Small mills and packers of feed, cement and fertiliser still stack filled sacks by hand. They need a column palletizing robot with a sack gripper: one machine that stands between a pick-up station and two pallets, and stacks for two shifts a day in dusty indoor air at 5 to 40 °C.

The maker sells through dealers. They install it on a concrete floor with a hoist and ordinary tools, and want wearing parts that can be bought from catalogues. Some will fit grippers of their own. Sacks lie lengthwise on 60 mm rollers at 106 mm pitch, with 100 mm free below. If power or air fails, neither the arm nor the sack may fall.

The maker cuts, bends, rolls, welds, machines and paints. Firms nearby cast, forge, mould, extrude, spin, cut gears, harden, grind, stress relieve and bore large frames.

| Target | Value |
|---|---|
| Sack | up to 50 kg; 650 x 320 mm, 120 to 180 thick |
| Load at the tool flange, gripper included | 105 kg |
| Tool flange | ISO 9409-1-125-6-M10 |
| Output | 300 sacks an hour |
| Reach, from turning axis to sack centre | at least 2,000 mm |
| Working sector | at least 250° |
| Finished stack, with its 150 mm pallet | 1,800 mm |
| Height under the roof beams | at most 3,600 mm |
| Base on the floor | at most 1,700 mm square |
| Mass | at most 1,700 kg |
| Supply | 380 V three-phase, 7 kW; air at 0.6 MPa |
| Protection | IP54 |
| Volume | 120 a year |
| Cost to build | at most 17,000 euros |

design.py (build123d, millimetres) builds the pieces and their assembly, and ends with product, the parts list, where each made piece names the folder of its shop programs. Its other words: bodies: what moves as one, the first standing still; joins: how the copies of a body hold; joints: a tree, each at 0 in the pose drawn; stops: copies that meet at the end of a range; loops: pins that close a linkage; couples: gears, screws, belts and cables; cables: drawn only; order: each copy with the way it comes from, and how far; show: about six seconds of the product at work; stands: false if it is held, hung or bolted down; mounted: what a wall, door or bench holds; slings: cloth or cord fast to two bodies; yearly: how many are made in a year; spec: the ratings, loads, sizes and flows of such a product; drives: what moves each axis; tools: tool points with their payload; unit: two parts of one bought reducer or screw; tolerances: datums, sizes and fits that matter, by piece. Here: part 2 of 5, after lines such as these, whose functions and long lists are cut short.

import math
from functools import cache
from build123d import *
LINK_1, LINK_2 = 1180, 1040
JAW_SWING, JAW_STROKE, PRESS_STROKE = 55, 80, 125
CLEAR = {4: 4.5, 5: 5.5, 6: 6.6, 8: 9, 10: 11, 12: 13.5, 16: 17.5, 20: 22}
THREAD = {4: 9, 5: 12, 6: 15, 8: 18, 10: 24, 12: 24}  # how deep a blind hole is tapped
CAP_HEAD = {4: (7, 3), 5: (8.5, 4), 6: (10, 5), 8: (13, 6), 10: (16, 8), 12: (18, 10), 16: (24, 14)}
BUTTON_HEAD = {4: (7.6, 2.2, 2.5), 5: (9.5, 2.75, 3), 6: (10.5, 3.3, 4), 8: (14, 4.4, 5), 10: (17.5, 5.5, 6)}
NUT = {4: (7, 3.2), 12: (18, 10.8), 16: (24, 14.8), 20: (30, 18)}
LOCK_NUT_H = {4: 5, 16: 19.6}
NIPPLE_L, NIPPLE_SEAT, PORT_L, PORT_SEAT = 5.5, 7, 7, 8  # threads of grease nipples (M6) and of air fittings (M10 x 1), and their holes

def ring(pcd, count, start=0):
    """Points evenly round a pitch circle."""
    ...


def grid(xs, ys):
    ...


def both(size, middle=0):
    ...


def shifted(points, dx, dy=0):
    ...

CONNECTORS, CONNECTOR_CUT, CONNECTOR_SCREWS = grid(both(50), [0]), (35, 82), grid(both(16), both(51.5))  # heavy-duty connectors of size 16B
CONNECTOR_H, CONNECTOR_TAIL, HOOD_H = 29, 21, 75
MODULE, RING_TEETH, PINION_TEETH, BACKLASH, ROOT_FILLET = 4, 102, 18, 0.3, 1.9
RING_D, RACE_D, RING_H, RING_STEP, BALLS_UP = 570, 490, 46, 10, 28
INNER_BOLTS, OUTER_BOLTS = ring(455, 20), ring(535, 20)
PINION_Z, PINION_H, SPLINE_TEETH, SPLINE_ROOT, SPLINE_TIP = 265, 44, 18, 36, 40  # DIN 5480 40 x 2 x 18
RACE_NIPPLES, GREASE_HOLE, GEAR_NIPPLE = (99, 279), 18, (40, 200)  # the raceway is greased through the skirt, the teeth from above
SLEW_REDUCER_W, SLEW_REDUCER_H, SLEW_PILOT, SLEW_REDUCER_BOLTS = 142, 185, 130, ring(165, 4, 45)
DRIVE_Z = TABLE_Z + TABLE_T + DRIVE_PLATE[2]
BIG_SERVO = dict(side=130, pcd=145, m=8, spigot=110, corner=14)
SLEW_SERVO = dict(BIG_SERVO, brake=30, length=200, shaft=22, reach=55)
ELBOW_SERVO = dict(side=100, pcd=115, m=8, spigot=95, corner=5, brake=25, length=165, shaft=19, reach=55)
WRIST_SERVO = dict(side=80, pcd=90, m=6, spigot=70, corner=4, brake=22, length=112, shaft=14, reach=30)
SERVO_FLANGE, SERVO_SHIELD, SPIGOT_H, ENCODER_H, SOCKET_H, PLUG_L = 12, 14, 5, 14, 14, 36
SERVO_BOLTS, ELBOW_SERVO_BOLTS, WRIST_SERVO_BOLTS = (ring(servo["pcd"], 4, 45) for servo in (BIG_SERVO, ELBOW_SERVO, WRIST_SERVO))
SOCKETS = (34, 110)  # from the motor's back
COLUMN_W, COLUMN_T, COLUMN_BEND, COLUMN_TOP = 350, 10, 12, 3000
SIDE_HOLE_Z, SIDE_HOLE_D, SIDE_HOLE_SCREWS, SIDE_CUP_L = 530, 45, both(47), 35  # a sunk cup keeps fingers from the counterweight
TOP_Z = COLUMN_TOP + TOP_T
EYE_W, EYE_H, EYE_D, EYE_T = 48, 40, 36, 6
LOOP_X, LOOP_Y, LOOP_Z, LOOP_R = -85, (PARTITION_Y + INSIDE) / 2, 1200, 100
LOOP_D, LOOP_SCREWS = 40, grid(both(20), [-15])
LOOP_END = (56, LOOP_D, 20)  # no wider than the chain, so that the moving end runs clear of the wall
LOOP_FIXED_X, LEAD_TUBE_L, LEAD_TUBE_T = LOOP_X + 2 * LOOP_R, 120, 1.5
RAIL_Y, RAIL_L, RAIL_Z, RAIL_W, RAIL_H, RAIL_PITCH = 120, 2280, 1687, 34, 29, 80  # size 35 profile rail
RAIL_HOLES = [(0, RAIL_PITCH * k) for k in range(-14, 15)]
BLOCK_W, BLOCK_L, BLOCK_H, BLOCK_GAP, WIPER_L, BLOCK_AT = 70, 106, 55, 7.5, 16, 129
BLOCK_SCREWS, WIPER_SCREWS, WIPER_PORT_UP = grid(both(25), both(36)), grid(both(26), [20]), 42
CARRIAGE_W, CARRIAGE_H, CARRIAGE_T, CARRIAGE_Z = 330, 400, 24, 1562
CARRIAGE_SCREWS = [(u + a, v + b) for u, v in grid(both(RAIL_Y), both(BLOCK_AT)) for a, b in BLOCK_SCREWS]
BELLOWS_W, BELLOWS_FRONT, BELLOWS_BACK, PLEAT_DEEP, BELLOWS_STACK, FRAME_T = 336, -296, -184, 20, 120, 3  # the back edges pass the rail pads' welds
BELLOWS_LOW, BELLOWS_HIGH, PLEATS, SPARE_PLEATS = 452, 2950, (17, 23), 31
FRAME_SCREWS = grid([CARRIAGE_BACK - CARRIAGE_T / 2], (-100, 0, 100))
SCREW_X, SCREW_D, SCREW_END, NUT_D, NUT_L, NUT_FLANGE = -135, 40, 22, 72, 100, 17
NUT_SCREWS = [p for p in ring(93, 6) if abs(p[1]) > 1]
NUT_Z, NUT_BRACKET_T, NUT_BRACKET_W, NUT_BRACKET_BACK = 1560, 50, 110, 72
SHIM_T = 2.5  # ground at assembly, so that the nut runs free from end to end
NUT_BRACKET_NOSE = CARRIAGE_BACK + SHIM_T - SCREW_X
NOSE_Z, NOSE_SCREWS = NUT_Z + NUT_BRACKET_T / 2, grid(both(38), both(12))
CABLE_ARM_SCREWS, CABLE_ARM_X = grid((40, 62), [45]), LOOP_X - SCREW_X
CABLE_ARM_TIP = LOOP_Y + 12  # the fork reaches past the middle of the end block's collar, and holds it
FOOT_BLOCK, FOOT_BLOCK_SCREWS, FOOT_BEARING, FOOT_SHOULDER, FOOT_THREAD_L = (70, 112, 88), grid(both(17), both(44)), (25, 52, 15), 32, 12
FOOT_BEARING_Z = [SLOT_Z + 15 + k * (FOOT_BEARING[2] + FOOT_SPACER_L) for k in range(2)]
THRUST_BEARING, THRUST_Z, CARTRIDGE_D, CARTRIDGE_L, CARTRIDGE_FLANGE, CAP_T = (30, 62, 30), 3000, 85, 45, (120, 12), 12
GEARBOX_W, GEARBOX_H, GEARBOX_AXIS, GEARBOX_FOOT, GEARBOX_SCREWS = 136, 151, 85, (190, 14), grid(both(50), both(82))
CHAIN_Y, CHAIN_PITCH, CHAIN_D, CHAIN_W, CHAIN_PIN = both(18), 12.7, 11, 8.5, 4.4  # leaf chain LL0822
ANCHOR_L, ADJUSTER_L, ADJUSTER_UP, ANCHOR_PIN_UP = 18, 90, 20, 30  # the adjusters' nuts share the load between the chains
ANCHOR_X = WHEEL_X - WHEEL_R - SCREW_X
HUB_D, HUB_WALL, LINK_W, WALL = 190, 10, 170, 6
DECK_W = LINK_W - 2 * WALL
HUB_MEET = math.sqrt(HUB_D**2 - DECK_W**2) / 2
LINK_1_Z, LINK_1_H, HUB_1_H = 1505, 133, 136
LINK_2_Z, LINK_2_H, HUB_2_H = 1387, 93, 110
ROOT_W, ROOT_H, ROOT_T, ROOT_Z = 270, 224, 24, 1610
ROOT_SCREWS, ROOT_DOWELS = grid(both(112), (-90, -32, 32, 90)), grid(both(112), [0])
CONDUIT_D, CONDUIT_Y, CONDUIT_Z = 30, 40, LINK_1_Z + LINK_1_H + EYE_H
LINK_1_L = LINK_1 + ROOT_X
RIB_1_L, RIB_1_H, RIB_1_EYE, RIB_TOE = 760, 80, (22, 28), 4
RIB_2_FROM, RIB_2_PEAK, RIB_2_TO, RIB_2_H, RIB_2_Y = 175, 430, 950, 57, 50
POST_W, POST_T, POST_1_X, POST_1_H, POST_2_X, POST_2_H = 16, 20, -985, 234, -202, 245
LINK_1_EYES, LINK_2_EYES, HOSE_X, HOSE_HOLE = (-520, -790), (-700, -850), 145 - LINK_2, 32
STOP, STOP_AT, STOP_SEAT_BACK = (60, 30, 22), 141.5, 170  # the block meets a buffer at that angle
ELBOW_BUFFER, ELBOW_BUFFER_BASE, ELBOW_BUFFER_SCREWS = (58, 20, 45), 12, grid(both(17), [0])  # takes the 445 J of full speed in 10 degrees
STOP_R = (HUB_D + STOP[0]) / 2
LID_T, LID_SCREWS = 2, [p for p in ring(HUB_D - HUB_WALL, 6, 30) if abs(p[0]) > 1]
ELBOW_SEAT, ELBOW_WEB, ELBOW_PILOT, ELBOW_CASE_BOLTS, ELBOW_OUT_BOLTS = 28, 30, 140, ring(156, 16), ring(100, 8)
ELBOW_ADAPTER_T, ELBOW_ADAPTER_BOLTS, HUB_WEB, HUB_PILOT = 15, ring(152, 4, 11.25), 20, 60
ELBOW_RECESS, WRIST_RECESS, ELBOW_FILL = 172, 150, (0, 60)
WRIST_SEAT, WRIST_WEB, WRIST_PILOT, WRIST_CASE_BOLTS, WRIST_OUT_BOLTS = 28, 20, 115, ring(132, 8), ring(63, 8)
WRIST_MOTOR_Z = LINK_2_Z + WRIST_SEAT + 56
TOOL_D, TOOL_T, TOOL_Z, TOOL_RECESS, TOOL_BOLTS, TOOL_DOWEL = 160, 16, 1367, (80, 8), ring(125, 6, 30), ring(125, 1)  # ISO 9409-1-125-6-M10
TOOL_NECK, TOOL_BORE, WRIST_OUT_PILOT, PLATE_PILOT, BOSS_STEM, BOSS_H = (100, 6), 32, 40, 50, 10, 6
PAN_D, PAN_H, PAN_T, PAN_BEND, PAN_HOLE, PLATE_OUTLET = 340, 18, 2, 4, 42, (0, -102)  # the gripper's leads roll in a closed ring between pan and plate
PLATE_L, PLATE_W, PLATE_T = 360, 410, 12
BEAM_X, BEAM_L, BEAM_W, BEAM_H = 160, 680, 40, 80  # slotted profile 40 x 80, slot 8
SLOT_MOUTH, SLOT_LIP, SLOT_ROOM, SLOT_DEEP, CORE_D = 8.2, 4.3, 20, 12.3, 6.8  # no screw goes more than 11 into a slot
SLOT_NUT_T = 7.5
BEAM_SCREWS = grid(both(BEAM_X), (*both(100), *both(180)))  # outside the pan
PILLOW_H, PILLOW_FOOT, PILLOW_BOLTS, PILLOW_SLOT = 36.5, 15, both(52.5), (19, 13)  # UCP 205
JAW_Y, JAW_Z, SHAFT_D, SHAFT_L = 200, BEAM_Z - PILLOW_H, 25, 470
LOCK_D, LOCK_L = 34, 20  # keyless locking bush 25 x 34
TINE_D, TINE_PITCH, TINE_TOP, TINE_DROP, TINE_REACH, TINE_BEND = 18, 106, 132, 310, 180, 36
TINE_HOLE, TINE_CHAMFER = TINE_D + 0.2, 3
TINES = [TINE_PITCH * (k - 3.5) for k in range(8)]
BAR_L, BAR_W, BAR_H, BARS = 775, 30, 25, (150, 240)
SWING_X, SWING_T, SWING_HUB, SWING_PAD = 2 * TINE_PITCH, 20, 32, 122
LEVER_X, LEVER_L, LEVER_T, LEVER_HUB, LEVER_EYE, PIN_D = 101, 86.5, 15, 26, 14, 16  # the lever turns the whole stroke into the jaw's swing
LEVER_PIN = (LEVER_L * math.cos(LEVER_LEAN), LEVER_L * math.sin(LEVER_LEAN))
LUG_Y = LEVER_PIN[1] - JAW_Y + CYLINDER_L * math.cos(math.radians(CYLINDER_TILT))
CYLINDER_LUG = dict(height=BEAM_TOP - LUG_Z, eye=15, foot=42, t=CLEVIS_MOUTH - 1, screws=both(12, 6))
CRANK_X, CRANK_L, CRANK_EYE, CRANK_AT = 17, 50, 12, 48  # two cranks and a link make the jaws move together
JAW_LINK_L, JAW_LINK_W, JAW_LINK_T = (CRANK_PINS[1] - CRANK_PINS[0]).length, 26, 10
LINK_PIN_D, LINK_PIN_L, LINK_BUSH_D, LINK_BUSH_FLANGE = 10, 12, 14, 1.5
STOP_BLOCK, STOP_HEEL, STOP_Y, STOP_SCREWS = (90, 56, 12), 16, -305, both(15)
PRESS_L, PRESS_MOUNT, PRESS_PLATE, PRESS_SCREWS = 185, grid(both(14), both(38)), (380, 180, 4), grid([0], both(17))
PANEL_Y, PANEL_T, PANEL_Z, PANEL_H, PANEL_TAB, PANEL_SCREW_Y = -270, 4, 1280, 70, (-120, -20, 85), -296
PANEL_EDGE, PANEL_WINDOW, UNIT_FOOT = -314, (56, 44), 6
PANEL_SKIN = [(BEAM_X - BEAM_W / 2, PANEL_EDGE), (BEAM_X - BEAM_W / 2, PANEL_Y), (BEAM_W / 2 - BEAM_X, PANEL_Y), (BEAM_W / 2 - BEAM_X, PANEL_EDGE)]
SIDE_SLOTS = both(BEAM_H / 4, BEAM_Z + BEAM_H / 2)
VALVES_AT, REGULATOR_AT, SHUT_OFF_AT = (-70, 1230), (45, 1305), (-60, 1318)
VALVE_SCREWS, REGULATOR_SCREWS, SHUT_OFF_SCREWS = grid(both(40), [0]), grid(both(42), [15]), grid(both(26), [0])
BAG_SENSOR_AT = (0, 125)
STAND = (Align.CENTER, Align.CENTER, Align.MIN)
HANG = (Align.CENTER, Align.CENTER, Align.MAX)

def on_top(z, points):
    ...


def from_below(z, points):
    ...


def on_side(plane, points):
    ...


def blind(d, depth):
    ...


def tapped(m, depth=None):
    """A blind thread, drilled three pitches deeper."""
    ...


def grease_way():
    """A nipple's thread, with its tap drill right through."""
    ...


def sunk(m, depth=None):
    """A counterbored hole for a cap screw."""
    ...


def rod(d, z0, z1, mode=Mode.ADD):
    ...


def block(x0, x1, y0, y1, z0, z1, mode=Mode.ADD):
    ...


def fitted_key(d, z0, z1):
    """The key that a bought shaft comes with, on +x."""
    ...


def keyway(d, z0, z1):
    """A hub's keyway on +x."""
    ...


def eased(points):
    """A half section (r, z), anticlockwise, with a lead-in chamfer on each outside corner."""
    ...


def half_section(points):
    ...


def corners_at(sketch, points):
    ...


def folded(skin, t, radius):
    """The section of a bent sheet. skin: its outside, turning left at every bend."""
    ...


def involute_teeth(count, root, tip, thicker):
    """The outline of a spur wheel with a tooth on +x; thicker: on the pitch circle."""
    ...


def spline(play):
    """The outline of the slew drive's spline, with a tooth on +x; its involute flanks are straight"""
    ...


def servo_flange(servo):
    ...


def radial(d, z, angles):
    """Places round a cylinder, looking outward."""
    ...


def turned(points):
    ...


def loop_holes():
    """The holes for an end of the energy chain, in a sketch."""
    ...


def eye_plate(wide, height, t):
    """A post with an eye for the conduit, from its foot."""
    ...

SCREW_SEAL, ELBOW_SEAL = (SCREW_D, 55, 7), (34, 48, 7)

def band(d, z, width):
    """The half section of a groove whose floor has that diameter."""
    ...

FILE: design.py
# ======== Carriage
ROOT_UP, NOSE_UP = ROOT_Z - CARRIAGE_Z, NOSE_Z - CARRIAGE_Z
CARRIAGE_EDGES = [Plane((0, way * CARRIAGE_H / 2, CARRIAGE_T / 2), (1, 0, 0), (0, way, 0)) for way in (-1, 1)]
NOSE_FACE = Plane((NUT_BRACKET_NOSE, 0, NUT_BRACKET_T / 2), (0, -1, 0), (-1, 0, 0))
CONDUIT_HOLE = (-CONDUIT_Y, CONDUIT_Z - ROOT_Z)


def make_carriage_plate():
    """z is outward from the guide blocks."""
    with BuildPart() as plate:
        with BuildSketch():
            RectangleRounded(CARRIAGE_W, CARRIAGE_H, 5)
        extrude(amount=CARRIAGE_T)
        with on_top(CARRIAGE_T, CARRIAGE_SCREWS):
            sunk(8)
        with on_top(CARRIAGE_T, shifted(NOSE_SCREWS, 0, NOSE_UP)):
            sunk(10)
        for d, points in ((12, ROOT_SCREWS), (10, ROOT_DOWELS), (EYE_D, [CONDUIT_HOLE])):
            with on_top(CARRIAGE_T, shifted(points, 0, ROOT_UP)):
                Hole(d / 2)
        for edge in CARRIAGE_EDGES:
            with on_side(edge, [(y, 0) for _, y in FRAME_SCREWS]):
                tapped(5)
    return plate.part


def make_nut_bracket():
    with BuildPart() as bracket:
        block(NUT_BRACKET_NOSE, NUT_BRACKET_BACK, -NUT_BRACKET_W / 2, NUT_BRACKET_W / 2, 0, NUT_BRACKET_T)
        Hole(NUT_D / 2)
        with from_below(0, NUT_SCREWS):
            tapped(10)
        with on_top(NUT_BRACKET_T, grid([ANCHOR_X], CHAIN_Y)):
            Hole(CLEAR[12] / 2)
        with on_top(NUT_BRACKET_T, CABLE_ARM_SCREWS):
            tapped(6)
        with on_side(NOSE_FACE, NOSE_SCREWS):
            tapped(10)
    return bracket.part


def make_nut_shim():
    with BuildPart() as shim:
        with BuildSketch():
            RectangleRounded(NUT_BRACKET_W, NUT_BRACKET_T, 3)
            with Locations(*NOSE_SCREWS):
                Circle(CLEAR[10] / 2, mode=Mode.SUBTRACT)
        extrude(amount=SHIM_T)
    return shim.part


def make_cable_arm():
    """Carries the moving end of the energy chain; its tip is an open fork, well short of the column's wall."""
    with BuildPart() as arm:
        with BuildSketch():
            with Locations((CABLE_ARM_X, NUT_D / 2)):
                RectangleRounded(LOOP_END[0], CABLE_ARM_TIP - NUT_D / 2, 4, align=(Align.CENTER, Align.MIN))
            with Locations((CABLE_ARM_X, LOOP_Y)):
                loop_holes()
            with Locations(*CABLE_ARM_SCREWS):
                Circle(CLEAR[6] / 2, mode=Mode.SUBTRACT)
        extrude(amount=EYE_T)
    return arm.part


def make_lead_tube():
    """Takes the arm's leads through the column's slot."""
    with BuildPart() as tube:
        Cylinder(CONDUIT_D / 2, LEAD_TUBE_L, align=STAND)
        Hole(CONDUIT_D / 2 - LEAD_TUBE_T)
    return tube.part


# ======== Links: boxes of 6 mm plate between turned hubs
def make_root_flange():
    with BuildPart() as flange:
        with BuildSketch():
            RectangleRounded(ROOT_W, ROOT_H, 8)
        extrude(amount=ROOT_T)
        with on_top(ROOT_T, ROOT_SCREWS):
            sunk(12)
        for d, points in ((10, ROOT_DOWELS), (EYE_D, [CONDUIT_HOLE])):
            with on_top(ROOT_T, points):
                Hole(d / 2)
    return flange.part


def link_side(start, end, height):
    with BuildPart() as side:
        block(start, end, 0, height, 0, WALL)
    return side.part


def make_link_1_side():
    return link_side(HUB_MEET - LINK_1_L, 0, LINK_1_H)


def make_link_2_side():
    return link_side(HUB_MEET - LINK_2, -HUB_MEET, LINK_2_H)


def link_deck(length, hubs, hole, d):
    with BuildPart() as deck:
        with BuildSketch():
            with Locations((HUB_MEET - length, 0)):
                Rectangle(length - HUB_MEET * len(hubs), DECK_W, align=(Align.MIN, Align.CENTER))
            with Locations(*grid(hubs, [0])):
                Circle(HUB_D / 2, mode=Mode.SUBTRACT)
            with Locations((hole, 0)):
                Circle(d / 2, mode=Mode.SUBTRACT)
        extrude(amount=WALL)
    return deck.part


def make_link_1_deck():
    return link_deck(LINK_1_L, [-LINK_1_L], -60, 8)  # the hole vents the box


def make_link_2_deck():
    return link_deck(LINK_2, [-LINK_2, 0], HOSE_X, HOSE_HOLE)


def make_link_1_rib():
    with BuildPart() as rib:
        with BuildSketch():
            Polygon((0, 0), (0, RIB_1_H), (-RIB_1_L, RIB_TOE), (-RIB_1_L, 0), align=None)
            with Locations((-RIB_1_EYE[0], RIB_1_EYE[1])):
                Circle(28 / 2, mode=Mode.SUBTRACT)
        extrude(amount=WALL)
    return rib.part


def make_link_2_rib():
    with BuildPart() as rib:
        with BuildSketch() as outline:
            Polygon((-RIB_2_FROM, 0), (-RIB_2_FROM, RIB_TOE), (-RIB_2_PEAK, RIB_2_H), (-RIB_2_TO, 2 * RIB_TOE), (-RIB_2_TO, 0), align=None)
            fillet(corners_at(outline, [(-RIB_2_PEAK, RIB_2_H)]), 300)
        extrude(amount=WALL)
    return rib.part


def make_high_post():
    return eye_plate(POST_W, POST_1_H, POST_T)


def make_low_post():
    return eye_plate(POST_W, POST_2_H, POST_T)


def make_stop_block():
    with BuildPart() as stop:
        Box(*STOP, align=STAND)
    return stop.part


SEAT_FLANKS = [Rot(0, 0, side * (180 - STOP_AT)) * Pos(STOP_R, -side * (STOP[1] / 2 + ELBOW_BUFFER[2]), STOP[2] / 2) * Rot(-90 * side, 0, 0) for side in (-1, 1)]


def make_buffer_seat():
    """A wedge under the first link, from the elbow's axis; each flank carries a buffer square to the stop block."""
    near, far = ([tuple((flank * Pos(u, 0)).position)[:2] for u in both(STOP[0] / 2)] for flank in SEAT_FLANKS)
    with BuildPart() as seat:
        with BuildSketch():
            Polygon(*near, (STOP_SEAT_BACK, near[1][1]), (STOP_SEAT_BACK, far[1][1]), *far[::-1], align=None)
        extrude(amount=STOP[2])
        with Locations(*[flank * Pos(u, v) for flank in SEAT_FLANKS for u, v in ELBOW_BUFFER_SCREWS]):
            tapped(6)
    return seat.part


HUB_R, HUB_IN = HUB_D / 2, HUB_D / 2 - HUB_WALL
ELBOW_HOUSING = eased([(ELBOW_RECESS / 2, 0), (HUB_R, 0), (HUB_R, HUB_1_H), (HUB_IN, HUB_1_H), (HUB_IN, ELBOW_SEAT + ELBOW_WEB), (ELBOW_PILOT / 2, ELBOW_SEAT + ELBOW_WEB), (ELBOW_PILOT / 2, ELBOW_SEAT), (ELBOW_RECESS / 2, ELBOW_SEAT)])
ELBOW_HUB = eased([(HUB_IN, 0), (HUB_R, 0), (HUB_R, HUB_2_H), (HUB_PILOT / 2 - 0.02, HUB_2_H), (HUB_PILOT / 2 - 0.02, HUB_2_H + 4), (22, HUB_2_H + 4), (22, HUB_2_H - HUB_WEB), (HUB_IN, HUB_2_H - HUB_WEB)])
WRIST_HOUSING = eased([(WRIST_RECESS / 2, 0), (HUB_R, 0), (HUB_R, HUB_2_H), (HUB_IN, HUB_2_H), (HUB_IN, WRIST_SEAT + WRIST_WEB), (WRIST_PILOT / 2, WRIST_SEAT + WRIST_WEB), (WRIST_PILOT / 2, WRIST_SEAT), (WRIST_RECESS / 2, WRIST_SEAT)])
ELBOW_ADAPTER = eased([(ELBOW_SEAL[1] / 2, -10), (ELBOW_PILOT / 2 - 0.03, -10), (ELBOW_PILOT / 2 - 0.03, 0), (HUB_IN - 1, 0), (HUB_IN - 1, ELBOW_ADAPTER_T), (ELBOW_SERVO["spigot"] / 2, ELBOW_ADAPTER_T),
                       (ELBOW_SERVO["spigot"] / 2, ELBOW_ADAPTER_T - SPIGOT_H - 1), (20, ELBOW_ADAPTER_T - SPIGOT_H - 1), (20, ELBOW_SEAL[2] - 10), (ELBOW_SEAL[1] / 2, ELBOW_SEAL[2] - 10)])
O_RING, O_RING_GROOVE, REDUCER_GROOVE = (135, 2.5), (136, -7, 3.2), (136, 7, 3.2)  # squeezed by a fifth
TOOL_TOP, TOOL_SPIGOT = TOOL_T + TOOL_NECK[1], WRIST_OUT_PILOT / 2 - 0.02
TOOL_FLANGE = eased([(TOOL_BORE / 2, TOOL_RECESS[1]), (TOOL_RECESS[0] / 2, TOOL_RECESS[1]), (TOOL_RECESS[0] / 2, 0), (TOOL_D / 2, 0), (TOOL_D / 2, TOOL_T), (TOOL_NECK[0] / 2, TOOL_T),
                     (TOOL_NECK[0] / 2, TOOL_TOP), (TOOL_SPIGOT, TOOL_TOP), (TOOL_SPIGOT, TOOL_TOP + 4), (TOOL_BORE / 2, TOOL_TOP + 4)])
CENTRING_BOSS = eased([(TOOL_BORE / 2, -BOSS_STEM), (PLATE_PILOT / 2 + 0.03, -BOSS_STEM), (PLATE_PILOT / 2 + 0.03, 0), (TOOL_RECESS[0] / 2 - 0.02, 0),
                       (TOOL_RECESS[0] / 2 - 0.02, BOSS_H), (TOOL_BORE / 2, BOSS_H)])


def make_elbow_housing():
    with BuildPart() as housing:
        revolve(half_section(ELBOW_HOUSING))
        with from_below(ELBOW_SEAT, ELBOW_CASE_BOLTS):
            tapped(6)
        with on_top(ELBOW_SEAT + ELBOW_WEB, ELBOW_ADAPTER_BOLTS):
            tapped(6)
        with on_top(HUB_1_H, LID_SCREWS):
            tapped(4)
    return housing.part


def make_elbow_adapter():
    with BuildPart() as adapter:
        revolve(half_section(ELBOW_ADAPTER))
        revolve(band(*O_RING_GROOVE), mode=Mode.SUBTRACT)
        with on_top(ELBOW_ADAPTER_T, ELBOW_ADAPTER_BOLTS):
            sunk(6)
        with on_top(ELBOW_ADAPTER_T, ELBOW_SERVO_BOLTS):
            tapped(8, ELBOW_ADAPTER_T)  # blind, to keep the grease in
        with on_top(ELBOW_ADAPTER_T, [ELBOW_FILL]):
            grease_way()
    return adapter.part


def make_elbow_hub():
    with BuildPart() as hub:
        revolve(half_section(ELBOW_HUB))
        with on_top(HUB_2_H, ELBOW_OUT_BOLTS):
            Hole(CLEAR[10] / 2)
        with from_below(0, LID_SCREWS):
            tapped(4)
    return hub.part


def make_wrist_housing():
    with BuildPart() as housing:
        revolve(half_section(WRIST_HOUSING))
        with on_top(HUB_2_H, WRIST_CASE_BOLTS):
            Hole(6 / 2)
        with on_top(HUB_2_H, LID_SCREWS):
            tapped(4)
        with from_below(0, LID_SCREWS):
            tapped(4)
    return housing.part


def hub_lid(servo=None):
    """A whole lid, or one of the two halves that close round a motor."""
    with BuildPart() as lid:
        with BuildSketch():
            Circle(HUB_R)
            if servo:
                RectangleRounded(servo["side"] + 1, servo["side"] + 1, 10, mode=Mode.SUBTRACT)
                with Locations((0, 0.2)):
                    Rectangle(HUB_D, HUB_D, align=(Align.CENTER, Align.MAX), mode=Mode.SUBTRACT)
            with Locations(*LID_SCREWS):
                Circle(CLEAR[4] / 2, mode=Mode.SUBTRACT)
        extrude(amount=LID_T)
    return lid.part


def make_hub_lid():
    return hub_lid()


def make_elbow_lid():
    return hub_lid(ELBOW_SERVO)


def make_wrist_lid():
    return hub_lid(WRIST_SERVO)


def make_tool_flange():
    with BuildPart() as flange:
        revolve(half_section(TOOL_FLANGE))
        with from_below(TOOL_RECESS[1], WRIST_OUT_BOLTS):
            sunk(6)
        with on_top(TOOL_T, TOOL_BOLTS + TOOL_DOWEL):
            Hole(10 / 2)
    return flange.part


def make_centring_boss():
    """The gripper's spigot for the flange's recess."""
    return turned(CENTRING_BOSS)


def make_lead_pan():
    """Hangs upside down under the wrist."""
    skin = [(WRIST_RECESS / 2, 0), (PAN_D / 2 + PAN_T, 0), (PAN_D / 2 + PAN_T, PAN_H)]
    with BuildPart() as pan:
        revolve(Plane.XZ * folded(skin, PAN_T, PAN_BEND))
        for d, points in ((CLEAR[4], LID_SCREWS), (PAN_HOLE, [(LINK_2 + HOSE_X, 0)])):
            with on_top(PAN_T, points):
                Hole(d / 2)
    return pan.part


# ======== Gripper
LUG_SCREWS = [(way * -LEVER_X, way * (LUG_Y + y)) for way in (1, -1) for y in CYLINDER_LUG["screws"]]


def make_gripper_plate():
    with BuildPart() as plate:
        with BuildSketch():
            RectangleRounded(PLATE_L, PLATE_W, 8)
        extrude(amount=PLATE_T)
        for d, points in ((PLATE_PILOT, [(0, 0)]), (CLEAR[10], TOOL_BOLTS), (10, TOOL_DOWEL), (CLEAR[8], BEAM_SCREWS + LUG_SCREWS), (18, [BAG_SENSOR_AT]), (HOSE_HOLE, [PLATE_OUTLET])):
            with on_top(PLATE_T, points):
                Hole(d / 2)
        with on_top(PLATE_T, PRESS_MOUNT):
            sunk(6)
    return plate.part


def beam_section():
    slot = [(SLOT_MOUTH / 2, 0), (SLOT_MOUTH / 2, -SLOT_LIP), (SLOT_ROOM / 2, -SLOT_LIP), (SLOT_ROOM / 2, -6.5), (SLOT_MOUTH / 2, -SLOT_DEEP)]
    void = [(17, -7.5), (17, 7.5), (12, 7.5), (4, 14)]
    with BuildSketch() as section:
        RectangleRounded(BEAM_W, BEAM_H, 3)
        mouths = [Pos(0, BEAM_H / 2), Pos(0, -BEAM_H / 2) * Rot(0, 0, 180)] + [Pos(way * BEAM_W / 2, y) * Rot(0, 0, -90 * way) for way in (-1, 1) for y in both(BEAM_H / 4)]
        with Locations(*mouths):
            Polygon(*[(-u, v) for u, v in slot], *slot[::-1], align=None, mode=Mode.SUBTRACT)
        Polygon(*void, *[(-u, v) for u, v in void[::-1]], *[(-u, -v) for u, v in void[2:]], *[(u, -v) for u, v in void[:1:-1]], align=None, mode=Mode.SUBTRACT)
        with Locations(*grid([0], both(BEAM_H / 4))):
            Circle(CORE_D / 2, mode=Mode.SUBTRACT)
    return section.sketch


def make_gripper_beam():
    with BuildPart() as beam:
        extrude(beam_section(), BEAM_L / 2, both=True)
    return beam.part


JAW_SHAFT = eased([(0, -SHAFT_L / 2), (SHAFT_D / 2 - 0.01, -SHAFT_L / 2), (SHAFT_D / 2 - 0.01, SHAFT_L / 2), (0, SHAFT_L / 2)])


def make_jaw_shaft():
    return turned(JAW_SHAFT)


def make_swing_arm():
    """Hangs along -x from its hub. The bars lie on its -y edge; the buffer meets the pad on its back."""
    root, pad = (-SWING_HUB * math.tan(math.radians(JAW_SWING)), SWING_HUB), ring(2 * SWING_PAD, 1, 90 + JAW_SWING)[0]
    tip = -BARS[1] - BAR_H / 2 - 3
    with BuildPart() as arm:
        with BuildSketch() as outline:
            Polygon((SWING_HUB, -SWING_HUB), (SWING_HUB, SWING_HUB), root, pad, (tip, 38), (tip, BAR_W / 2), (-100, BAR_W / 2), (-30, -SWING_HUB), align=None)
            fillet(corners_at(outline, [(SWING_HUB, -SWING_HUB), (SWING_HUB, SWING_HUB), (-100, BAR_W / 2), (-30, -SWING_HUB)]), 20)
            fillet(corners_at(outline, [root, pad, (tip, 38)]), 10)
        extrude(amount=SWING_T)
        Hole(LOCK_D / 2)
        with on_side(Plane.XZ.offset(-BAR_W / 2), grid([-s for s in BARS], [SWING_T / 2])):
            tapped(8)
    return arm.part


def lever_outline(length, eye_r):
    """A hub and, along x, an eye, joined by their tangents."""
    lean = math.degrees(math.acos((LEVER_HUB - eye_r) / length))
    hub = [Vector(LEVER_HUB, 0).rotate(Axis.Z, a) for a in (lean, 180, -lean)]
    eye = [Vector(length, 0) + Vector(eye_r, 0).rotate(Axis.Z, a) for a in (-lean, 0, lean)]
    with BuildSketch() as outline:
        with BuildLine():
            ThreePointArc(*hub)
            Line(hub[2], eye[0])
            ThreePointArc(*eye)
            Line(eye[2], hub[0])
        make_face()
    return outline.sketch


def make_jaw_lever():
    with BuildPart() as lever:
        extrude(Rot(0, 0, JAW_SWING / 2) * lever_outline(LEVER_L, LEVER_EYE), LEVER_T)
        Hole(LOCK_D / 2)
        with Locations(LEVER_PIN):
            Hole(PIN_D / 2)
    return lever.part


def make_jaw_crank():
    with BuildPart() as crank:
        extrude(lever_outline(CRANK_L, CRANK_EYE), LEVER_T)
        Hole(LOCK_D / 2)
        with Locations((CRANK_L, 0)):
            Hole(8 / 2)
    return crank.part


JAW_LINK_EYES = grid(both(JAW_LINK_L / 2), [0])


def make_jaw_link():
    with BuildPart() as link:
        with BuildSketch():
            SlotCenterToCenter(JAW_LINK_L, JAW_LINK_W)
        extrude(amount=JAW_LINK_T)
        with on_top(JAW_LINK_T, JAW_LINK_EYES):
            Hole(LINK_BUSH_D / 2)
    return link.part


def tine_bar(screwed):
    with BuildPart() as bar:
        Box(BAR_L, BAR_W, BAR_H)
        with on_top(BAR_H / 2, grid(TINES, [0])):
            Hole(TINE_HOLE / 2)
        with on_side(Plane.XZ.offset(BAR_W / 2), grid(both(SWING_X), [0])):
            Hole(CLEAR[8] / 2)
        if screwed:
            with on_side(Plane.XZ.offset(BAR_W / 2), grid(TINES, [0])):
                blind(CLEAR[6], BAR_W / 2)
    return bar.part


def make_upper_bar():
    return tine_bar(True)

def make_lower_bar():
    return tine_bar(False)


def make_tine():
    """Hangs below the jaw's axis; the toe points to +y."""
    with BuildPart() as tine:
        with BuildLine(Plane.YZ):
            FilletPolyline((0, -TINE_TOP), (0, -TINE_DROP), (TINE_REACH, -TINE_DROP), radius=TINE_BEND)
        with BuildSketch(Plane.XY.offset(-TINE_TOP)):
            Circle(TINE_D / 2)
        sweep()
        chamfer(tine.faces().filter_by(GeomType.PLANE).edges(), TINE_CHAMFER)
        with on_side(Plane.XZ.offset(TINE_D / 2), [(0, -BARS[0])]):
            blind(6, TINE_D)
    return tine.part


def make_cylinder_lug():
    """Fits a rear clevis ISO 15552 AB6, whose base clears its -x edge; screwed under the plate by its +y edge."""
    height, eye, t = CYLINDER_LUG["height"], CYLINDER_LUG["eye"], CYLINDER_LUG["t"]
    with BuildPart() as lug:
        with BuildSketch() as outline:
            with Locations((-eye, -eye)):
                Rectangle(CYLINDER_LUG["foot"], height + eye, align=Align.MIN)
            fillet(outline.vertices().group_by(Axis.Y)[0], eye)
        extrude(amount=t)
        Hole(PIN_D / 2)
        with on_side(Plane((0, height, t / 2), (1, 0, 0), (0, 1, 0)), grid(CYLINDER_LUG["screws"], [0])):
            tapped(8)
    return lug.part


def make_buffer_block():
    """From the beam's middle outward along -x."""
    with BuildPart() as holder:
        block(STOP_HEEL - STOP_BLOCK[0], STOP_HEEL, -STOP_BLOCK[1] / 2, STOP_BLOCK[1] / 2, 0, STOP_BLOCK[2])
        with on_top(STOP_BLOCK[2], grid([0], STOP_SCREWS)):
            Hole(CLEAR[8] / 2)
        with on_top(STOP_BLOCK[2], [(BEAM_X - SWING_X, 0)]):
            Hole(12 / 2)
    return holder.part


def make_press_plate():
    with BuildPart() as plate:
        with BuildSketch():
            RectangleRounded(*PRESS_PLATE[:2], 25)
            with Locations(*PRESS_SCREWS):
                Circle(CLEAR[8] / 2, mode=Mode.SUBTRACT)
            with Locations(*TOOL_BOLTS):
                Circle(22 / 2, mode=Mode.SUBTRACT)  # the flange's screws go in through these
        extrude(amount=PRESS_PLATE[2])
    return plate.part


PANEL_FACE = Plane.XZ.offset(PANEL_T - PANEL_Y)
PANEL_HOLES = shifted(VALVE_SCREWS, *VALVES_AT) + shifted(REGULATOR_SCREWS, *REGULATOR_AT) + shifted(SHUT_OFF_SCREWS, *SHUT_OFF_AT)


def make_valve_panel():
    """Between the beams, from z = 0 at the floor."""
    with BuildPart() as panel:
        extrude(Pos(0, 0, PANEL_Z) * folded(PANEL_SKIN, PANEL_T, PANEL_T), PANEL_H)
        block(*PANEL_TAB[:2], PANEL_Y - PANEL_T, PANEL_Y, PANEL_Z - PANEL_TAB[2], PANEL_Z)
        with on_side(PANEL_FACE, PANEL_HOLES):
            blind(CLEAR[4], PANEL_T)
        with BuildSketch(PANEL_FACE):
            with Locations(VALVES_AT):
                RectangleRounded(*PANEL_WINDOW, 5)  # for the tubes and the sensors' leads
        extrude(amount=-PANEL_T, mode=Mode.SUBTRACT)
        with on_side(Plane.YZ, grid([PANEL_SCREW_Y], SIDE_SLOTS)):
            Hole(CLEAR[8] / 2)
    return panel.part


# ======== Bought parts
def hexagon(across, z0, z1, mode=Mode.ADD):
    extrude(Pos(0, 0, z0) * Face(Wire.make_polygon(ring(across / math.cos(math.pi / 6), 6))), z1 - z0, mode=mode)


@cache
def cap_screw(m, length):
    head, key = CAP_HEAD[m]
    with BuildPart() as screw:
        revolve(half_section([(0, -length), (m / 2 - 0.5, -length), (m / 2, 0.5 - length), (m / 2, 0), (head / 2, 0), (head / 2, 0.9 * m), (0.45 * head, m), (0, m)]))
        hexagon(key, 0.45 * m, m, Mode.SUBTRACT)
    return screw.part


@cache
def button_screw(m, length):
    head, high, key = BUTTON_HEAD[m]
    with BuildPart() as screw:
        revolve(half_section([(0, -length), (m / 2 - 0.5, -length), (m / 2, 0.5 - length), (m / 2, 0), (head / 2, 0), (head / 2, 0.15 * high), (0.4 * head, 0.65 * high), (0.22 * head, high), (0, high)]))
        hexagon(key, 0.3 * high, high, Mode.SUBTRACT)
    return screw.part


@cache
def set_screw(length):
    with BuildPart() as screw:
        revolve(half_section([(0, -length), (2.4, -length), (3, 0.6 - length), (3, 0), (0, 0)]))
        hexagon(3, -3, 0, Mode.SUBTRACT)
    return screw.part


@cache
def sleeve(bore, outside, length):
    """A washer or bush, on z = 0."""
    return turned([(bore / 2, 0), (outside / 2, 0), (outside / 2, length), (bore / 2, length)])


def shaft_seal(bore, outside, length):
    """Its rubber case is a little over the seat's size."""
    return sleeve(bore, outside + 0.2, length)


@cache
def stud(d, length):
    """From z = 0 down."""
    return turned([(0, -length), (d / 2 - 0.6, -length), (d / 2, 0.6 - length), (d / 2, -0.6), (d / 2 - 0.6, 0), (0, 0)])


@cache
def dowel(d, length):
    return turned([(0, 0), (0.4 * d, 0), (d / 2, 0.1 * d), (d / 2, length - 0.1 * d), (0.4 * d, length), (0, length)])


@cache
def nut(m):
    across, high = NUT[m]
    with BuildPart() as hexagon_nut:
        revolve(half_section([(m / 2, 0), (across / 2, 0), (0.58 * across, 0.1 * high), (0.58 * across, 0.9 * high), (across / 2, high), (m / 2, high)]))
        hexagon(across, 0, high, Mode.INTERSECT)
    return hexagon_nut.part


@cache
def nylon_nut(m):
    across, high = NUT[m]
    with BuildPart() as locking:
        add(nut(m))
        revolve(half_section([(m / 2, high), (0.47 * across, high), (0.4 * across, LOCK_NUT_H[m]), (m / 2, LOCK_NUT_H[m])]))
    return locking.part


def ball_track(bore, outside, width, play, balls):
    land, rib = (bore + 0.32 * (outside - bore)) / 2 + play, (bore + 0.6 * (outside - bore)) / 2 + play
    low, high = width / 4 - play, 3 * width / 4 + play
    return [(land, 0), *[(land, low), (rib, low), (rib, high), (land, high)] * balls, (land, width)]


def inner_ring(bore, outside, width, balls=True):
    return turned([(bore / 2, 0), *ball_track(bore, outside, width, 0, balls), (bore / 2, width)])


def outer_ring(bore, outside, width, balls=True):
    r = outside / 2
    return turned([(r - 0.3, 0), (r, 0.3), (r, width - 0.3), (r - 0.3, width), *ball_track(bore, outside, width, 0.1, balls)[::-1]])


def make_o_ring():
    with BuildPart() as o_ring:
        Torus((O_RING[0] + O_RING[1]) / 2, O_RING[1] / 2)
    return o_ring.part


def make_grease_nipple():
    with BuildPart() as nipple:
        revolve(half_section([(0, -NIPPLE_L), (3, -NIPPLE_L), (3, 3), (2.4, 4), (2.4, 6), (3.25, 7.5), (1.5, 10), (0, 10)]))
        hexagon(7, 0, 3)
    return nipple.part


def make_drain_plug():
    with BuildPart() as plug:
        rod(10, -PORT_L, 0)
        rod(14, 0, 3)
        hexagon(5, -2, 3, Mode.SUBTRACT)
    return plug.part


def make_slewing_inner():
    with BuildPart() as inner:
        rod(RACE_D, 0, RING_H)
        rod(RACE_D + 16, *both(8, BALLS_UP))
        pitch = MODULE * RING_TEETH / 2
        extrude(involute_teeth(RING_TEETH, pitch - 0.8 * MODULE, pitch + 1.25 * MODULE, 0), RING_H, mode=Mode.SUBTRACT)
        with on_top(RING_H, INNER_BOLTS):
            sunk(16)
    return inner.part


RACE_PORTS = radial(RING_D, BALLS_UP, RACE_NIPPLES)


def make_slewing_outer():
    with BuildPart() as outer:
        rod(RING_D, RING_STEP, RING_STEP + RING_H)
        rod(RACE_D + 0.2, 0, 2 * RING_H, Mode.SUBTRACT)
        rod(RACE_D + 16.2, *both(8.1, BALLS_UP), Mode.SUBTRACT)
        with Locations(*RACE_PORTS):
            blind(6, NIPPLE_SEAT)
            blind(3, (RING_D - RACE_D) / 2)
        with on_top(RING_STEP + RING_H, OUTER_BOLTS):
            blind(16, 34)
    return outer.part


def socket_places(servo, count):
    return [Pos(servo["side"] / 2, 0, servo["length"] - back) * Rot(0, 90, 0) for back in SOCKETS[:count]]


def servo_case(servo, sockets):
    """From its flange at z = 0 upward, with its M23 sockets on +x."""
    side, top, bolts = servo["side"], servo["length"] - ENCODER_H, ring(servo["pcd"], 4, 45)
    with BuildPart() as case:
        extrude(servo_flange(servo), top)
        rod(servo["spigot"] - 0.04, -SPIGOT_H, 0)
        with BuildSketch(Plane.XY.offset(SERVO_FLANGE)):
            with PolarLocations(servo["pcd"] / 2 + 10, 4, 45):
                SlotCenterToCenter(20, 2 * servo["m"] + 4)
        extrude(amount=top, mode=Mode.SUBTRACT)
        with on_top(SERVO_FLANGE, bolts):
            blind(CLEAR[servo["m"]], SERVO_FLANGE)
        with Locations(*socket_places(servo, sockets)):
            Cylinder(23 / 2, SOCKET_H, align=STAND)
        rod(servo["shaft"] + 8.2, -SPIGOT_H, top, Mode.SUBTRACT)
        rod(0.85 * side, SERVO_SHIELD, top - SERVO_SHIELD, Mode.SUBTRACT)
    return case.part


def stack_top(servo):
    return servo["length"] - ENCODER_H - SERVO_SHIELD - servo["brake"]


def servo_stator(servo):
    with BuildPart() as stator:
        rod(0.85 * servo["side"], SERVO_SHIELD, stack_top(servo))
        Hole(servo["side"] / 4 + 0.5)
    return stator.part


def servo_brake(servo):
    """Spring-applied, behind the stator."""
    with BuildPart() as brake:
        rod(0.85 * servo["side"], stack_top(servo), stack_top(servo) + servo["brake"])
        Hole(servo["shaft"] / 2 + 4.1)
    return brake.part


def servo_shaft(servo):
    d, top = servo["shaft"], servo["length"] - ENCODER_H
    with BuildPart() as shaft:
        rod(d, -servo["reach"], 0)
        rod(d + 8, 1 - SPIGOT_H, top - 1)
        rod(servo["side"] / 2, SERVO_SHIELD + 0.1, stack_top(servo) - 0.1)
        fitted_key(d, 3 - servo["reach"], -10)
    return shaft.part


def servo_encoder(servo):
    with BuildPart() as encoder:
        with BuildSketch(Plane.XY.offset(servo["length"] - ENCODER_H)) as outline:
            Rectangle(servo["side"] - 6, servo["side"] - 6)
            chamfer(outline.vertices(), servo["side"] / 4)
        extrude(amount=ENCODER_H)
        chamfer(encoder.faces().sort_by(Axis.Z)[-1].edges(), 2)
    return encoder.part


def make_servo_plug():
    with BuildPart() as plug:
        revolve(half_section([(11.5, 0), (14, 0), (14, 16), (12.5, 16), (12.5, PLUG_L - 8), (8, PLUG_L), (0, PLUG_L), (0, 10), (11.5, 10)]))
    return plug.part


SLEW_JOURNAL, LIFT_JOURNAL, GEARBOX_JOURNAL, ELBOW_JOURNAL, WRIST_JOURNAL = (40, 115), (45, -28), (45, 40), (ELBOW_SEAL[0], 7), (26, 20)


def journal(d, z):
    rod(d + 6, z, z + 8)


def journal_seat(d, z, frame=Location()):
    with Locations(frame):
        rod(d + 6.2, z - 0.1, z + 8.1, Mode.SUBTRACT)


def input_sleeve(bearing, z0, flange, servo):
    """A reducer's input, bored for the shaft of the motor whose flange lies at that height."""
    z1 = flange - 7
    with BuildPart() as hollow:
        rod(bearing[0], z0, z1)
        journal(*bearing)
        rod(servo["shaft"], flange - servo["reach"] - 1, z1, Mode.SUBTRACT)
        keyway(servo["shaft"], flange - servo["reach"], z1)
    return hollow.part


def motor_seat(servo, z):
    """The spigot's recess and the four threads in a reducer's input face."""
    with on_top(z, [(0, 0)]):
        blind(servo["spigot"], SPIGOT_H + 1)
    with on_top(z, ring(servo["pcd"], 4, 45)):
        blind(servo["m"], 2.5 * servo["m"])


def make_slew_reducer():
    with BuildPart() as case:
        with BuildSketch():
            RectangleRounded(SLEW_REDUCER_W, SLEW_REDUCER_W, 14)
        extrude(amount=40)
        rod(SLEW_REDUCER_W - 4, 40, SLEW_REDUCER_H - 40)
        extrude(Pos(0, 0, SLEW_REDUCER_H) * servo_flange(SLEW_SERVO), -40)
        rod(SLEW_PILOT - 0.04, -12, 0)
        rod(SLEW_JOURNAL[0] + 0.2, -12, SLEW_REDUCER_H, Mode.SUBTRACT)
        rod(SLEW_NECK + 0.2, -12, 0, Mode.SUBTRACT)
        rod(85.2, -0.1, 94.6, Mode.SUBTRACT)
        journal_seat(*SLEW_JOURNAL)
        motor_seat(SLEW_SERVO, SLEW_REDUCER_H)
        with from_below(0, SLEW_REDUCER_BOLTS):
            blind(10, 24)
    return case.part


PINION_SEAT, SLEW_SHAFT_END, SLEW_NECK = PINION_Z + PINION_H - DRIVE_Z, PINION_Z + 1 - DRIVE_Z, 55


def make_slew_output():
    with BuildPart() as shaft:
        rod(85, 0, 94.5)
        rod(SLEW_NECK, PINION_SEAT, 0)
        with BuildSketch(Plane.XY.offset(SLEW_SHAFT_END)):
            Polygon(*spline(0.04), align=None)
        extrude(amount=PINION_SEAT - SLEW_SHAFT_END)
        with from_below(SLEW_SHAFT_END, [(0, 0)]):
            blind(10, 24)
    return shaft.part


def make_gearbox():
    """Right-angle gearbox: the hollow output looks down from a lantern, the input looks to +x."""
    half = GEARBOX_W / 2
    with BuildPart() as case:
        block(-half, half, -half, half, 0, GEARBOX_H)
        block(-half, half, -GEARBOX_FOOT[0] / 2, GEARBOX_FOOT[0] / 2, 0, GEARBOX_FOOT[1])
        with on_top(GEARBOX_FOOT[1], GEARBOX_SCREWS):
            blind(CLEAR[10], GEARBOX_FOOT[1])
        with Locations(*[(-10, y, GEARBOX_FOOT[1]) for y in both(half)]):
            Box(8, 5, GEARBOX_H, align=STAND, mode=Mode.SUBTRACT)
        for way in (-1, 1):
            with on_side(Plane((0, way * half, GEARBOX_AXIS), (1, 0, 0), (0, way, 0)), grid(both(44), both(44))):
                blind(12, 14)
        rod(CARTRIDGE_FLANGE[0] + 0.2, 0, 30, Mode.SUBTRACT)
        rod(45.2, 0, 108.1, Mode.SUBTRACT)
        with on_side(GEARBOX_INPUT, [(0, 0)]):
            Cylinder(BIG_SERVO["spigot"] / 2 - 0.02, SPIGOT_H, align=STAND)
        with on_side(GEARBOX_INPUT.offset(SPIGOT_H), [(0, 0)]):
            blind(45.2, half + SPIGOT_H)
        journal_seat(*GEARBOX_JOURNAL)
        journal_seat(*LIFT_JOURNAL, GEARBOX_INPUT.location)
        with on_side(GEARBOX_INPUT, SERVO_BOLTS):
            blind(8, 20)
    return case.part


GEARBOX_INPUT = Plane((GEARBOX_W / 2, 0, GEARBOX_AXIS), (0, 0, 1), (1, 0, 0))


def make_gearbox_output():
    with BuildPart() as hollow:
        rod(45, 32, 108)
        journal(*GEARBOX_JOURNAL)
        rod(SCREW_END, 32, GEARBOX_AXIS + 1, Mode.SUBTRACT)
        keyway(SCREW_END, 32, GEARBOX_AXIS)
    return hollow.part


def make_ball_screw():
    """With its ends machined; from z = 0 at the floor."""
    foot, shoulder, head = FOOT_BEARING_Z[0], FOOT_BEARING_Z[1] + FOOT_BEARING[2], THRUST_Z + THRUST_BEARING[2]
    with BuildPart() as screw:
        rod(FOOT_BEARING[0], foot - FOOT_THREAD_L, foot + 1)
        rod(FOOT_BEARING[0] + 0.01, foot + 1, shoulder)  # k5
        rod(FOOT_SHOULDER, shoulder, shoulder + 7)
        rod(SCREW_D, shoulder + 7, THRUST_Z)
        rod(THRUST_BEARING[0], THRUST_Z, head + 15)
        rod(SCREW_END, head + 15, TOP_Z + GEARBOX_AXIS)
        fitted_key(SCREW_END, head + 28, TOP_Z + GEARBOX_AXIS - 3)
    return screw.part


NUT_PORT = Pos((NUT_D + 1) / 2, 0, -NUT_FLANGE / 2) * Rot(0, 90, 0)  # greased through a rear window


def make_ball_nut():
    with BuildPart() as ball_nut:
        with BuildSketch():
            Circle(57)
            Rectangle(NUT_D + 1, 114, mode=Mode.INTERSECT)
        extrude(amount=-NUT_FLANGE)
        rod(NUT_D - 0.04, 0, NUT_L - NUT_FLANGE)
        Hole(SCREW_D / 2 + 0.05)
        with on_top(0, NUT_SCREWS):
            blind(CLEAR[10], NUT_FLANGE)
        with Locations(NUT_PORT):
            blind(6, NIPPLE_SEAT)
    return ball_nut.part


def lock_nut(thread, face, outside, high):
    with BuildPart() as lock:
        rod(outside, 1, high)
        rod(face, 0, 1)
        Hole(thread / 2)
        with PolarLocations(outside / 2, 4):
            Box(4, 5, 2 * high, mode=Mode.SUBTRACT)
    return lock.part


def rail_section(play):
    w = RAIL_W / 2 + play
    side = [(w, 0), (w, 11 - play), (w - 4, 15 - play), (w - 4, 19 + play), (w, 23 + play), (w, RAIL_H + play)]
    with BuildSketch(Plane.XZ) as section:
        Polygon(*side, *[(-u, v) for u, v in side[::-1]], align=None)
    return section.sketch


def make_rail():
    with BuildPart() as rail:
        extrude(rail_section(0), RAIL_L / 2, both=True)
        with on_top(RAIL_H, RAIL_HOLES):
            CounterBoreHole(CLEAR[8] / 2, 7, 12)
    return rail.part


BLOCK_ENDS = [Rot(0, 0, turn) * Plane.XZ.offset(BLOCK_L / 2).location for turn in (0, 180)]
WIPER_SEATS = [end * Pos(u, v) for end in BLOCK_ENDS for u, v in WIPER_SCREWS]
WIPER_PORT = Pos(BLOCK_W / 2 - 0.5, 0, WIPER_PORT_UP) * Rot(0, 90, 0)


def make_guide_block():
    with BuildPart() as guide:
        block(-BLOCK_W / 2, BLOCK_W / 2, -BLOCK_L / 2, BLOCK_L / 2, BLOCK_GAP, BLOCK_H)
        extrude(rail_section(0.04), BLOCK_L, both=True, mode=Mode.SUBTRACT)
        with on_top(BLOCK_H, BLOCK_SCREWS):
            blind(8, 12)
        with Locations(*WIPER_SEATS):
            blind(4, 8)
    return guide.part


def make_block_wiper():
    with BuildPart() as wiper:
        block(0.5 - BLOCK_W / 2, BLOCK_W / 2 - 0.5, -WIPER_L / 2, WIPER_L / 2, BLOCK_GAP, BLOCK_H - 2)
        extrude(rail_section(0.1), WIPER_L, both=True, mode=Mode.SUBTRACT)
        with on_side(Plane.XZ.offset(WIPER_L / 2), WIPER_SCREWS):
            CounterBoreHole(CLEAR[4] / 2, 4, 6)
        with Locations(WIPER_PORT):
            blind(6, NIPPLE_SEAT)
    return wiper.part


def bellows(height, pleats):
    """Three-sided, from z = 0 up; the spare pleats lie stacked at its foot."""
    def outline(z, inset, wall):
        x, y = BELLOWS_FRONT + inset, BELLOWS_W / 2 - inset
        points = [(BELLOWS_BACK, -y), (x, -y), (x, y), (BELLOWS_BACK, y), (BELLOWS_BACK, y - wall), (x + wall, y - wall), (x + wall, wall - y), (BELLOWS_BACK, wall - y)]
        return Face(Wire.make_polygon([(*p, z) for p in points[::-1]]))

    shut, wide = (BELLOWS_STACK - FRAME_T) / (2 * SPARE_PLEATS), (height - BELLOWS_STACK - FRAME_T) / (2 * pleats)
    folds = [FRAME_T + k * shut for k in range(2 * SPARE_PLEATS)] + [BELLOWS_STACK + k * wide for k in range(2 * pleats + 1)]
    with BuildPart() as cover:
        loft([outline(z, 1 + (PLEAT_DEEP - 4) * (k % 2), 2) for k, z in enumerate(folds)], ruled=True)
        extrude(outline(0, 0, PLEAT_DEEP), FRAME_T, dir=(0, 0, 1))
        extrude(outline(height, 0, PLEAT_DEEP), FRAME_T, dir=(0, 0, -1))
    return cover.part


FRAME_Z = (CARRIAGE_Z - CARRIAGE_H / 2 - FRAME_T, CARRIAGE_Z + CARRIAGE_H / 2)


def buffer(d, high, m, shank):
    with BuildPart() as bumper:
        rod(d, 0, high)
        chamfer(bumper.faces().sort_by(Axis.Z)[-1].edges(), 2)
        rod(m, -shank, 0)
    return bumper.part


def make_elbow_buffer():
    """Its screws bear on a steel base, below the end of its stroke."""
    with BuildPart() as bumper:
        Box(*ELBOW_BUFFER, align=STAND)
        with on_top(ELBOW_BUFFER[2], ELBOW_BUFFER_SCREWS):
            sunk(6, ELBOW_BUFFER[2] - ELBOW_BUFFER_BASE)
    return bumper.part


def barrel_sensor(d, length, seat):
    """Threaded all along, its face at z = 0 and its lock nut ending so far behind it."""
    with BuildPart() as sensor:
        rod(d, -length, 0)
        hexagon(d + 5, -seat, 4 - seat)
    return sensor.part


def chain_anchor(shank):
    """A threaded fork with its pin."""
    with BuildPart() as anchor:
        rod(12, -shank, 0)
        hexagon(18, 0, 8)
        block(-7, 7, -9, 9, 8, ANCHOR_PIN_UP + 8)
        block(-7, 7, *both(CHAIN_W / 2 + 0.1), ANCHOR_PIN_UP - 10, ANCHOR_PIN_UP + 8, Mode.SUBTRACT)
        with on_side(Plane.XZ, [(0, ANCHOR_PIN_UP)]):
            Cylinder(CHAIN_PIN / 2, 18)
    return anchor.part


def make_chain_end():
    """A leaf chain's last link, from the anchor's pin upward."""
    with BuildPart() as link:
        with BuildSketch(Plane.XZ):
            with Locations((0, CHAIN_PITCH / 2)):
                SlotCenterToCenter(CHAIN_PITCH, CHAIN_D, rotation=90)
            Circle(CHAIN_PIN / 2 + 0.03, mode=Mode.SUBTRACT)
        extrude(amount=CHAIN_W / 2, both=True)
    return link.part


def make_loop_end():
    """An end block of the energy chain: it hangs from z = 0, and clamps the leads."""
    with BuildPart() as end:
        Box(*LOOP_END, align=HANG)
        rod(EYE_D - 0.4, 0, EYE_T + 2)
        Hole(CONDUIT_D / 2)
        with on_top(0, LOOP_SCREWS):
            blind(5, THREAD[5])
    return end.part


def make_earth_lug():
    with BuildPart() as lug:
        rod(12, 0, 1)
        block(0, 12, -3, 3, 0, 1)
        block(9, 18, -3, 3, 0, 5)
        Hole(6.4 / 2)
    return lug.part


def make_base_connector():
    """A bulkhead housing with its insert, from its flange at z = 0."""
    with BuildPart() as connector:
        with BuildSketch():
            RectangleRounded(43, 114, 4)
        extrude(amount=4)
        with BuildSketch():
            RectangleRounded(43, 94, 6)
        extrude(amount=CONNECTOR_H)
        with BuildSketch():
            RectangleRounded(CONNECTOR_CUT[0] - 1, CONNECTOR_CUT[1] - 1, 3)
        extrude(amount=-CONNECTOR_TAIL)
        with on_top(4, CONNECTOR_SCREWS):
            blind(CLEAR[4], 4)
    return connector.part


def make_connector_hood():
    """The plug with its gland; a lever on each side locks it."""
    with BuildPart() as hood:
        with BuildSketch():
            RectangleRounded(43, 94, 6)
        extrude(amount=HOOD_H - 15)
        chamfer(hood.faces().sort_by(Axis.Z)[-1].edges(), 4)
        hexagon(30, HOOD_H - 15, HOOD_H)
        with on_top(0, grid(both(23), [0])):
            Box(3, 60, 24)
    return hood.part


def make_air_bulkhead():
    with BuildPart() as coupling:
        rod(20, -CONNECTOR_TAIL, 20)
        hexagon(24, 0, 5)
        Hole(10 / 2)
    return coupling.part


def wall_module(length, high, deep, ways):
    """A junction box with its lid's screws or an input-output module with its sockets, and a foot at each end."""
    with BuildPart() as module:
        block(-length / 2, length / 2, -10, 10, 0, 5)
        block(13 - length / 2, length / 2 - 13, -high / 2, high / 2, 0, deep)
        with on_top(deep, grid([(length - 26) * ((k + 0.5) / ways - 0.5) for k in range(ways)], both(high / 2 - 10))):
            blind(5, 8)
        with on_top(5, grid(both(length / 2 - 7), [0])):
            blind(CLEAR[5], 5)
    return module.part


@cache
def grommet(hole, grip):
    """Pushed in from +z."""
    r = hole / 2
    return turned([(r - 3, -2), (r, -2), (r + 1.5, -1), (r + 1.5, 0), (r, 0), (r, grip), (r + 4, grip), (r + 4, grip + 2), (r - 3, grip + 2)])


def make_side_cup():
    """A deep blind grommet, from its rim at z = 0 down; its lip catches behind the wall."""
    r, lip = SIDE_HOLE_D / 2, -COLUMN_T
    return turned([(0, -SIDE_CUP_L), (r - 1.5, -SIDE_CUP_L), (r, lip - 3), (r + 1.5, lip - 1), (r + 1.5, lip), (r, lip), (r, 0), (r + 2, 0), (r + 2, 1), (r - 2.5, 1), (r - 4, 3 - SIDE_CUP_L), (0, 3 - SIDE_CUP_L)])


def hole_plug(d):
    """From its rim at z = 0 down."""
    r = d / 2 + 0.3
    return turned([(0, -9), (r - 1, -9), (r, -7), (r, 0), (r + 2, 0), (r + 2, 1), (r - 3, 1), (r - 3, -6), (0, -6)])


def feed_through(grip, deep):
    """An angled bulkhead for the gripper's air and signals; its body stands in the pan."""
    with BuildPart() as fitting:
        rod(40, -deep, 0)
        revolve(half_section([(14.4, 0), (15.85, 0), (15.85, grip + 0.1), (16.5, grip + 0.1), (15.4, grip + 8), (14.4, grip + 8)]))
        with PolarLocations(0, 2, angular_range=180):
            Box(HOSE_HOLE + 2, 6, grip + 8, align=STAND, mode=Mode.SUBTRACT)
    return fitting.part


def make_elbow_reducer():
    """Cycloidal reducer of size 170, from the seat of its flange."""
    with BuildPart() as case:
        rod(170, -24, 0)
        rod(ELBOW_PILOT - 0.04, 0, 18)
        revolve(band(*REDUCER_GROOVE), mode=Mode.SUBTRACT)
        rod(130.2, -24, 4, Mode.SUBTRACT)
        rod(136.2, -12.1, -3.9, Mode.SUBTRACT)
        Hole(ELBOW_SEAL[0] / 2 + 0.1)
        journal_seat(*ELBOW_JOURNAL)
        with on_top(0, ELBOW_CASE_BOLTS):
            blind(CLEAR[6], 24)
    return case.part


ELBOW_FACE = LINK_2_Z + HUB_2_H - LINK_1_Z - ELBOW_SEAT
WRIST_FACE, WRIST_TOP = TOOL_Z + TOOL_TOP - LINK_2_Z - WRIST_SEAT, WRIST_MOTOR_Z - LINK_2_Z - WRIST_SEAT


def make_elbow_output():
    with BuildPart() as output:
        rod(130, ELBOW_FACE, 3.9)
        rod(136, -12, -4)
        rod(ELBOW_SEAL[0] + 0.2, -18, 4, Mode.SUBTRACT)
        with from_below(ELBOW_FACE, [(0, 0)]):
            blind(HUB_PILOT, 5)
            Hole(10 / 2)  # for the drain plug
        with from_below(ELBOW_FACE, ELBOW_OUT_BOLTS):
            blind(10, 22)
    return output.part


def make_wrist_reducer():
    """Flange reducer with a cross-roller bearing, from the seat of its flange."""
    with BuildPart() as case:
        rod(145, -12, 0)
        rod(110, -25, -12)
        rod(WRIST_PILOT - 0.04, 0, 40)
        extrude(Pos(0, 0, 40) * servo_flange(WRIST_SERVO), WRIST_TOP - 40)
        rod(100.2, -25, 10, Mode.SUBTRACT)
        rod(106.2, -10.1, -1.9, Mode.SUBTRACT)
        Hole(13.1)
        journal_seat(*WRIST_JOURNAL)
        motor_seat(WRIST_SERVO, WRIST_TOP)
        with on_top(0, WRIST_CASE_BOLTS):
            blind(CLEAR[6], 12)
    return case.part


def make_wrist_output():
    with BuildPart() as output:
        rod(100, WRIST_FACE, 9.9)
        rod(106, -10, -2)
        with from_below(WRIST_FACE, [(0, 0)]):
            blind(WRIST_OUT_PILOT, 5)
        with from_below(WRIST_FACE, WRIST_OUT_BOLTS):
            blind(6, 16)
    return output.part


def make_slot_nut():
    """As it lies under the lips of a slot whose face is z = 0."""
    with BuildPart() as slot_nut:
        with BuildSketch(Plane.XZ):
            Polygon((-9.5, -SLOT_LIP), (-9.5, -6.5), (-4.4, -SLOT_LIP - SLOT_NUT_T), (4.4, -SLOT_LIP - SLOT_NUT_T), (9.5, -6.5), (9.5, -SLOT_LIP), align=None)
        extrude(amount=11, both=True)
        Hole(8 / 2)
    return slot_nut.part


def make_beam_cap():
    with BuildPart() as cap:
        with BuildSketch():
            RectangleRounded(BEAM_W, BEAM_H, 3)
        extrude(amount=4)
        with on_top(0, grid([0], both(BEAM_H / 4))):
            Cylinder(CORE_D / 2 + 0.02, 10, align=HANG)
    return cap.part


def make_pillow_block():
    """The shaft runs along z, and the foot looks to +y."""
    with BuildPart() as housing:
        block(-70, 70, PILLOW_H - PILLOW_FOOT, PILLOW_H, -19, 19)
        with BuildSketch():
            Circle(34)
            Polygon((-33, -8), (33, -8), (39, 22), (-39, 22), align=None)
        extrude(amount=13, both=True)
        rod(46, -19, 19, Mode.SUBTRACT)
        rod(52, -8, 8, Mode.SUBTRACT)
        with BuildSketch(Plane.XZ):
            with Locations(*grid(PILLOW_BOLTS, [0])):
                SlotOverall(*PILLOW_SLOT)
        extrude(amount=-PILLOW_H, mode=Mode.SUBTRACT)
    return housing.part


def make_bearing_insert():
    with BuildPart() as insert:
        rod(51.9, -7.95, 7.95)
        rod(36, -14, 23)
        Hole(SHAFT_D / 2)
        with Locations(Pos(-18, 0, 18) * Rot(0, -90, 0)):
            blind(6, 18)
    return insert.part


def make_locking_bush():
    """Its cones lie below z = 0; the six screws in its collar have drawn them tight on shaft and hub."""
    with BuildPart() as bush:
        rod(LOCK_D + 0.04, -LOCK_L, 0)
        rod(52, 0, 12)
        Hole(SHAFT_D / 2 - 0.03)
        with on_top(12, ring(41, 6)):
            add(cap_screw(5, 5))
    return bush.part


def make_link_pin():
    """A shoulder screw, from its shoulder at z = 0."""
    with BuildPart() as pin:
        rod(8, -13, 0)
        rod(LINK_PIN_D - 0.02, 0, LINK_PIN_L)
        rod(16, LINK_PIN_L, LINK_PIN_L + 7)
        hexagon(5, LINK_PIN_L + 3, LINK_PIN_L + 7, Mode.SUBTRACT)
    return pin.part


def make_link_bush():
    bore, seat = LINK_PIN_D / 2 + 0.02, LINK_BUSH_D / 2 + 0.02
    return turned([(bore, -LINK_BUSH_FLANGE), (9, -LINK_BUSH_FLANGE), (9, 0), (seat, 0), (seat, JAW_LINK_T), (bore, JAW_LINK_T)])
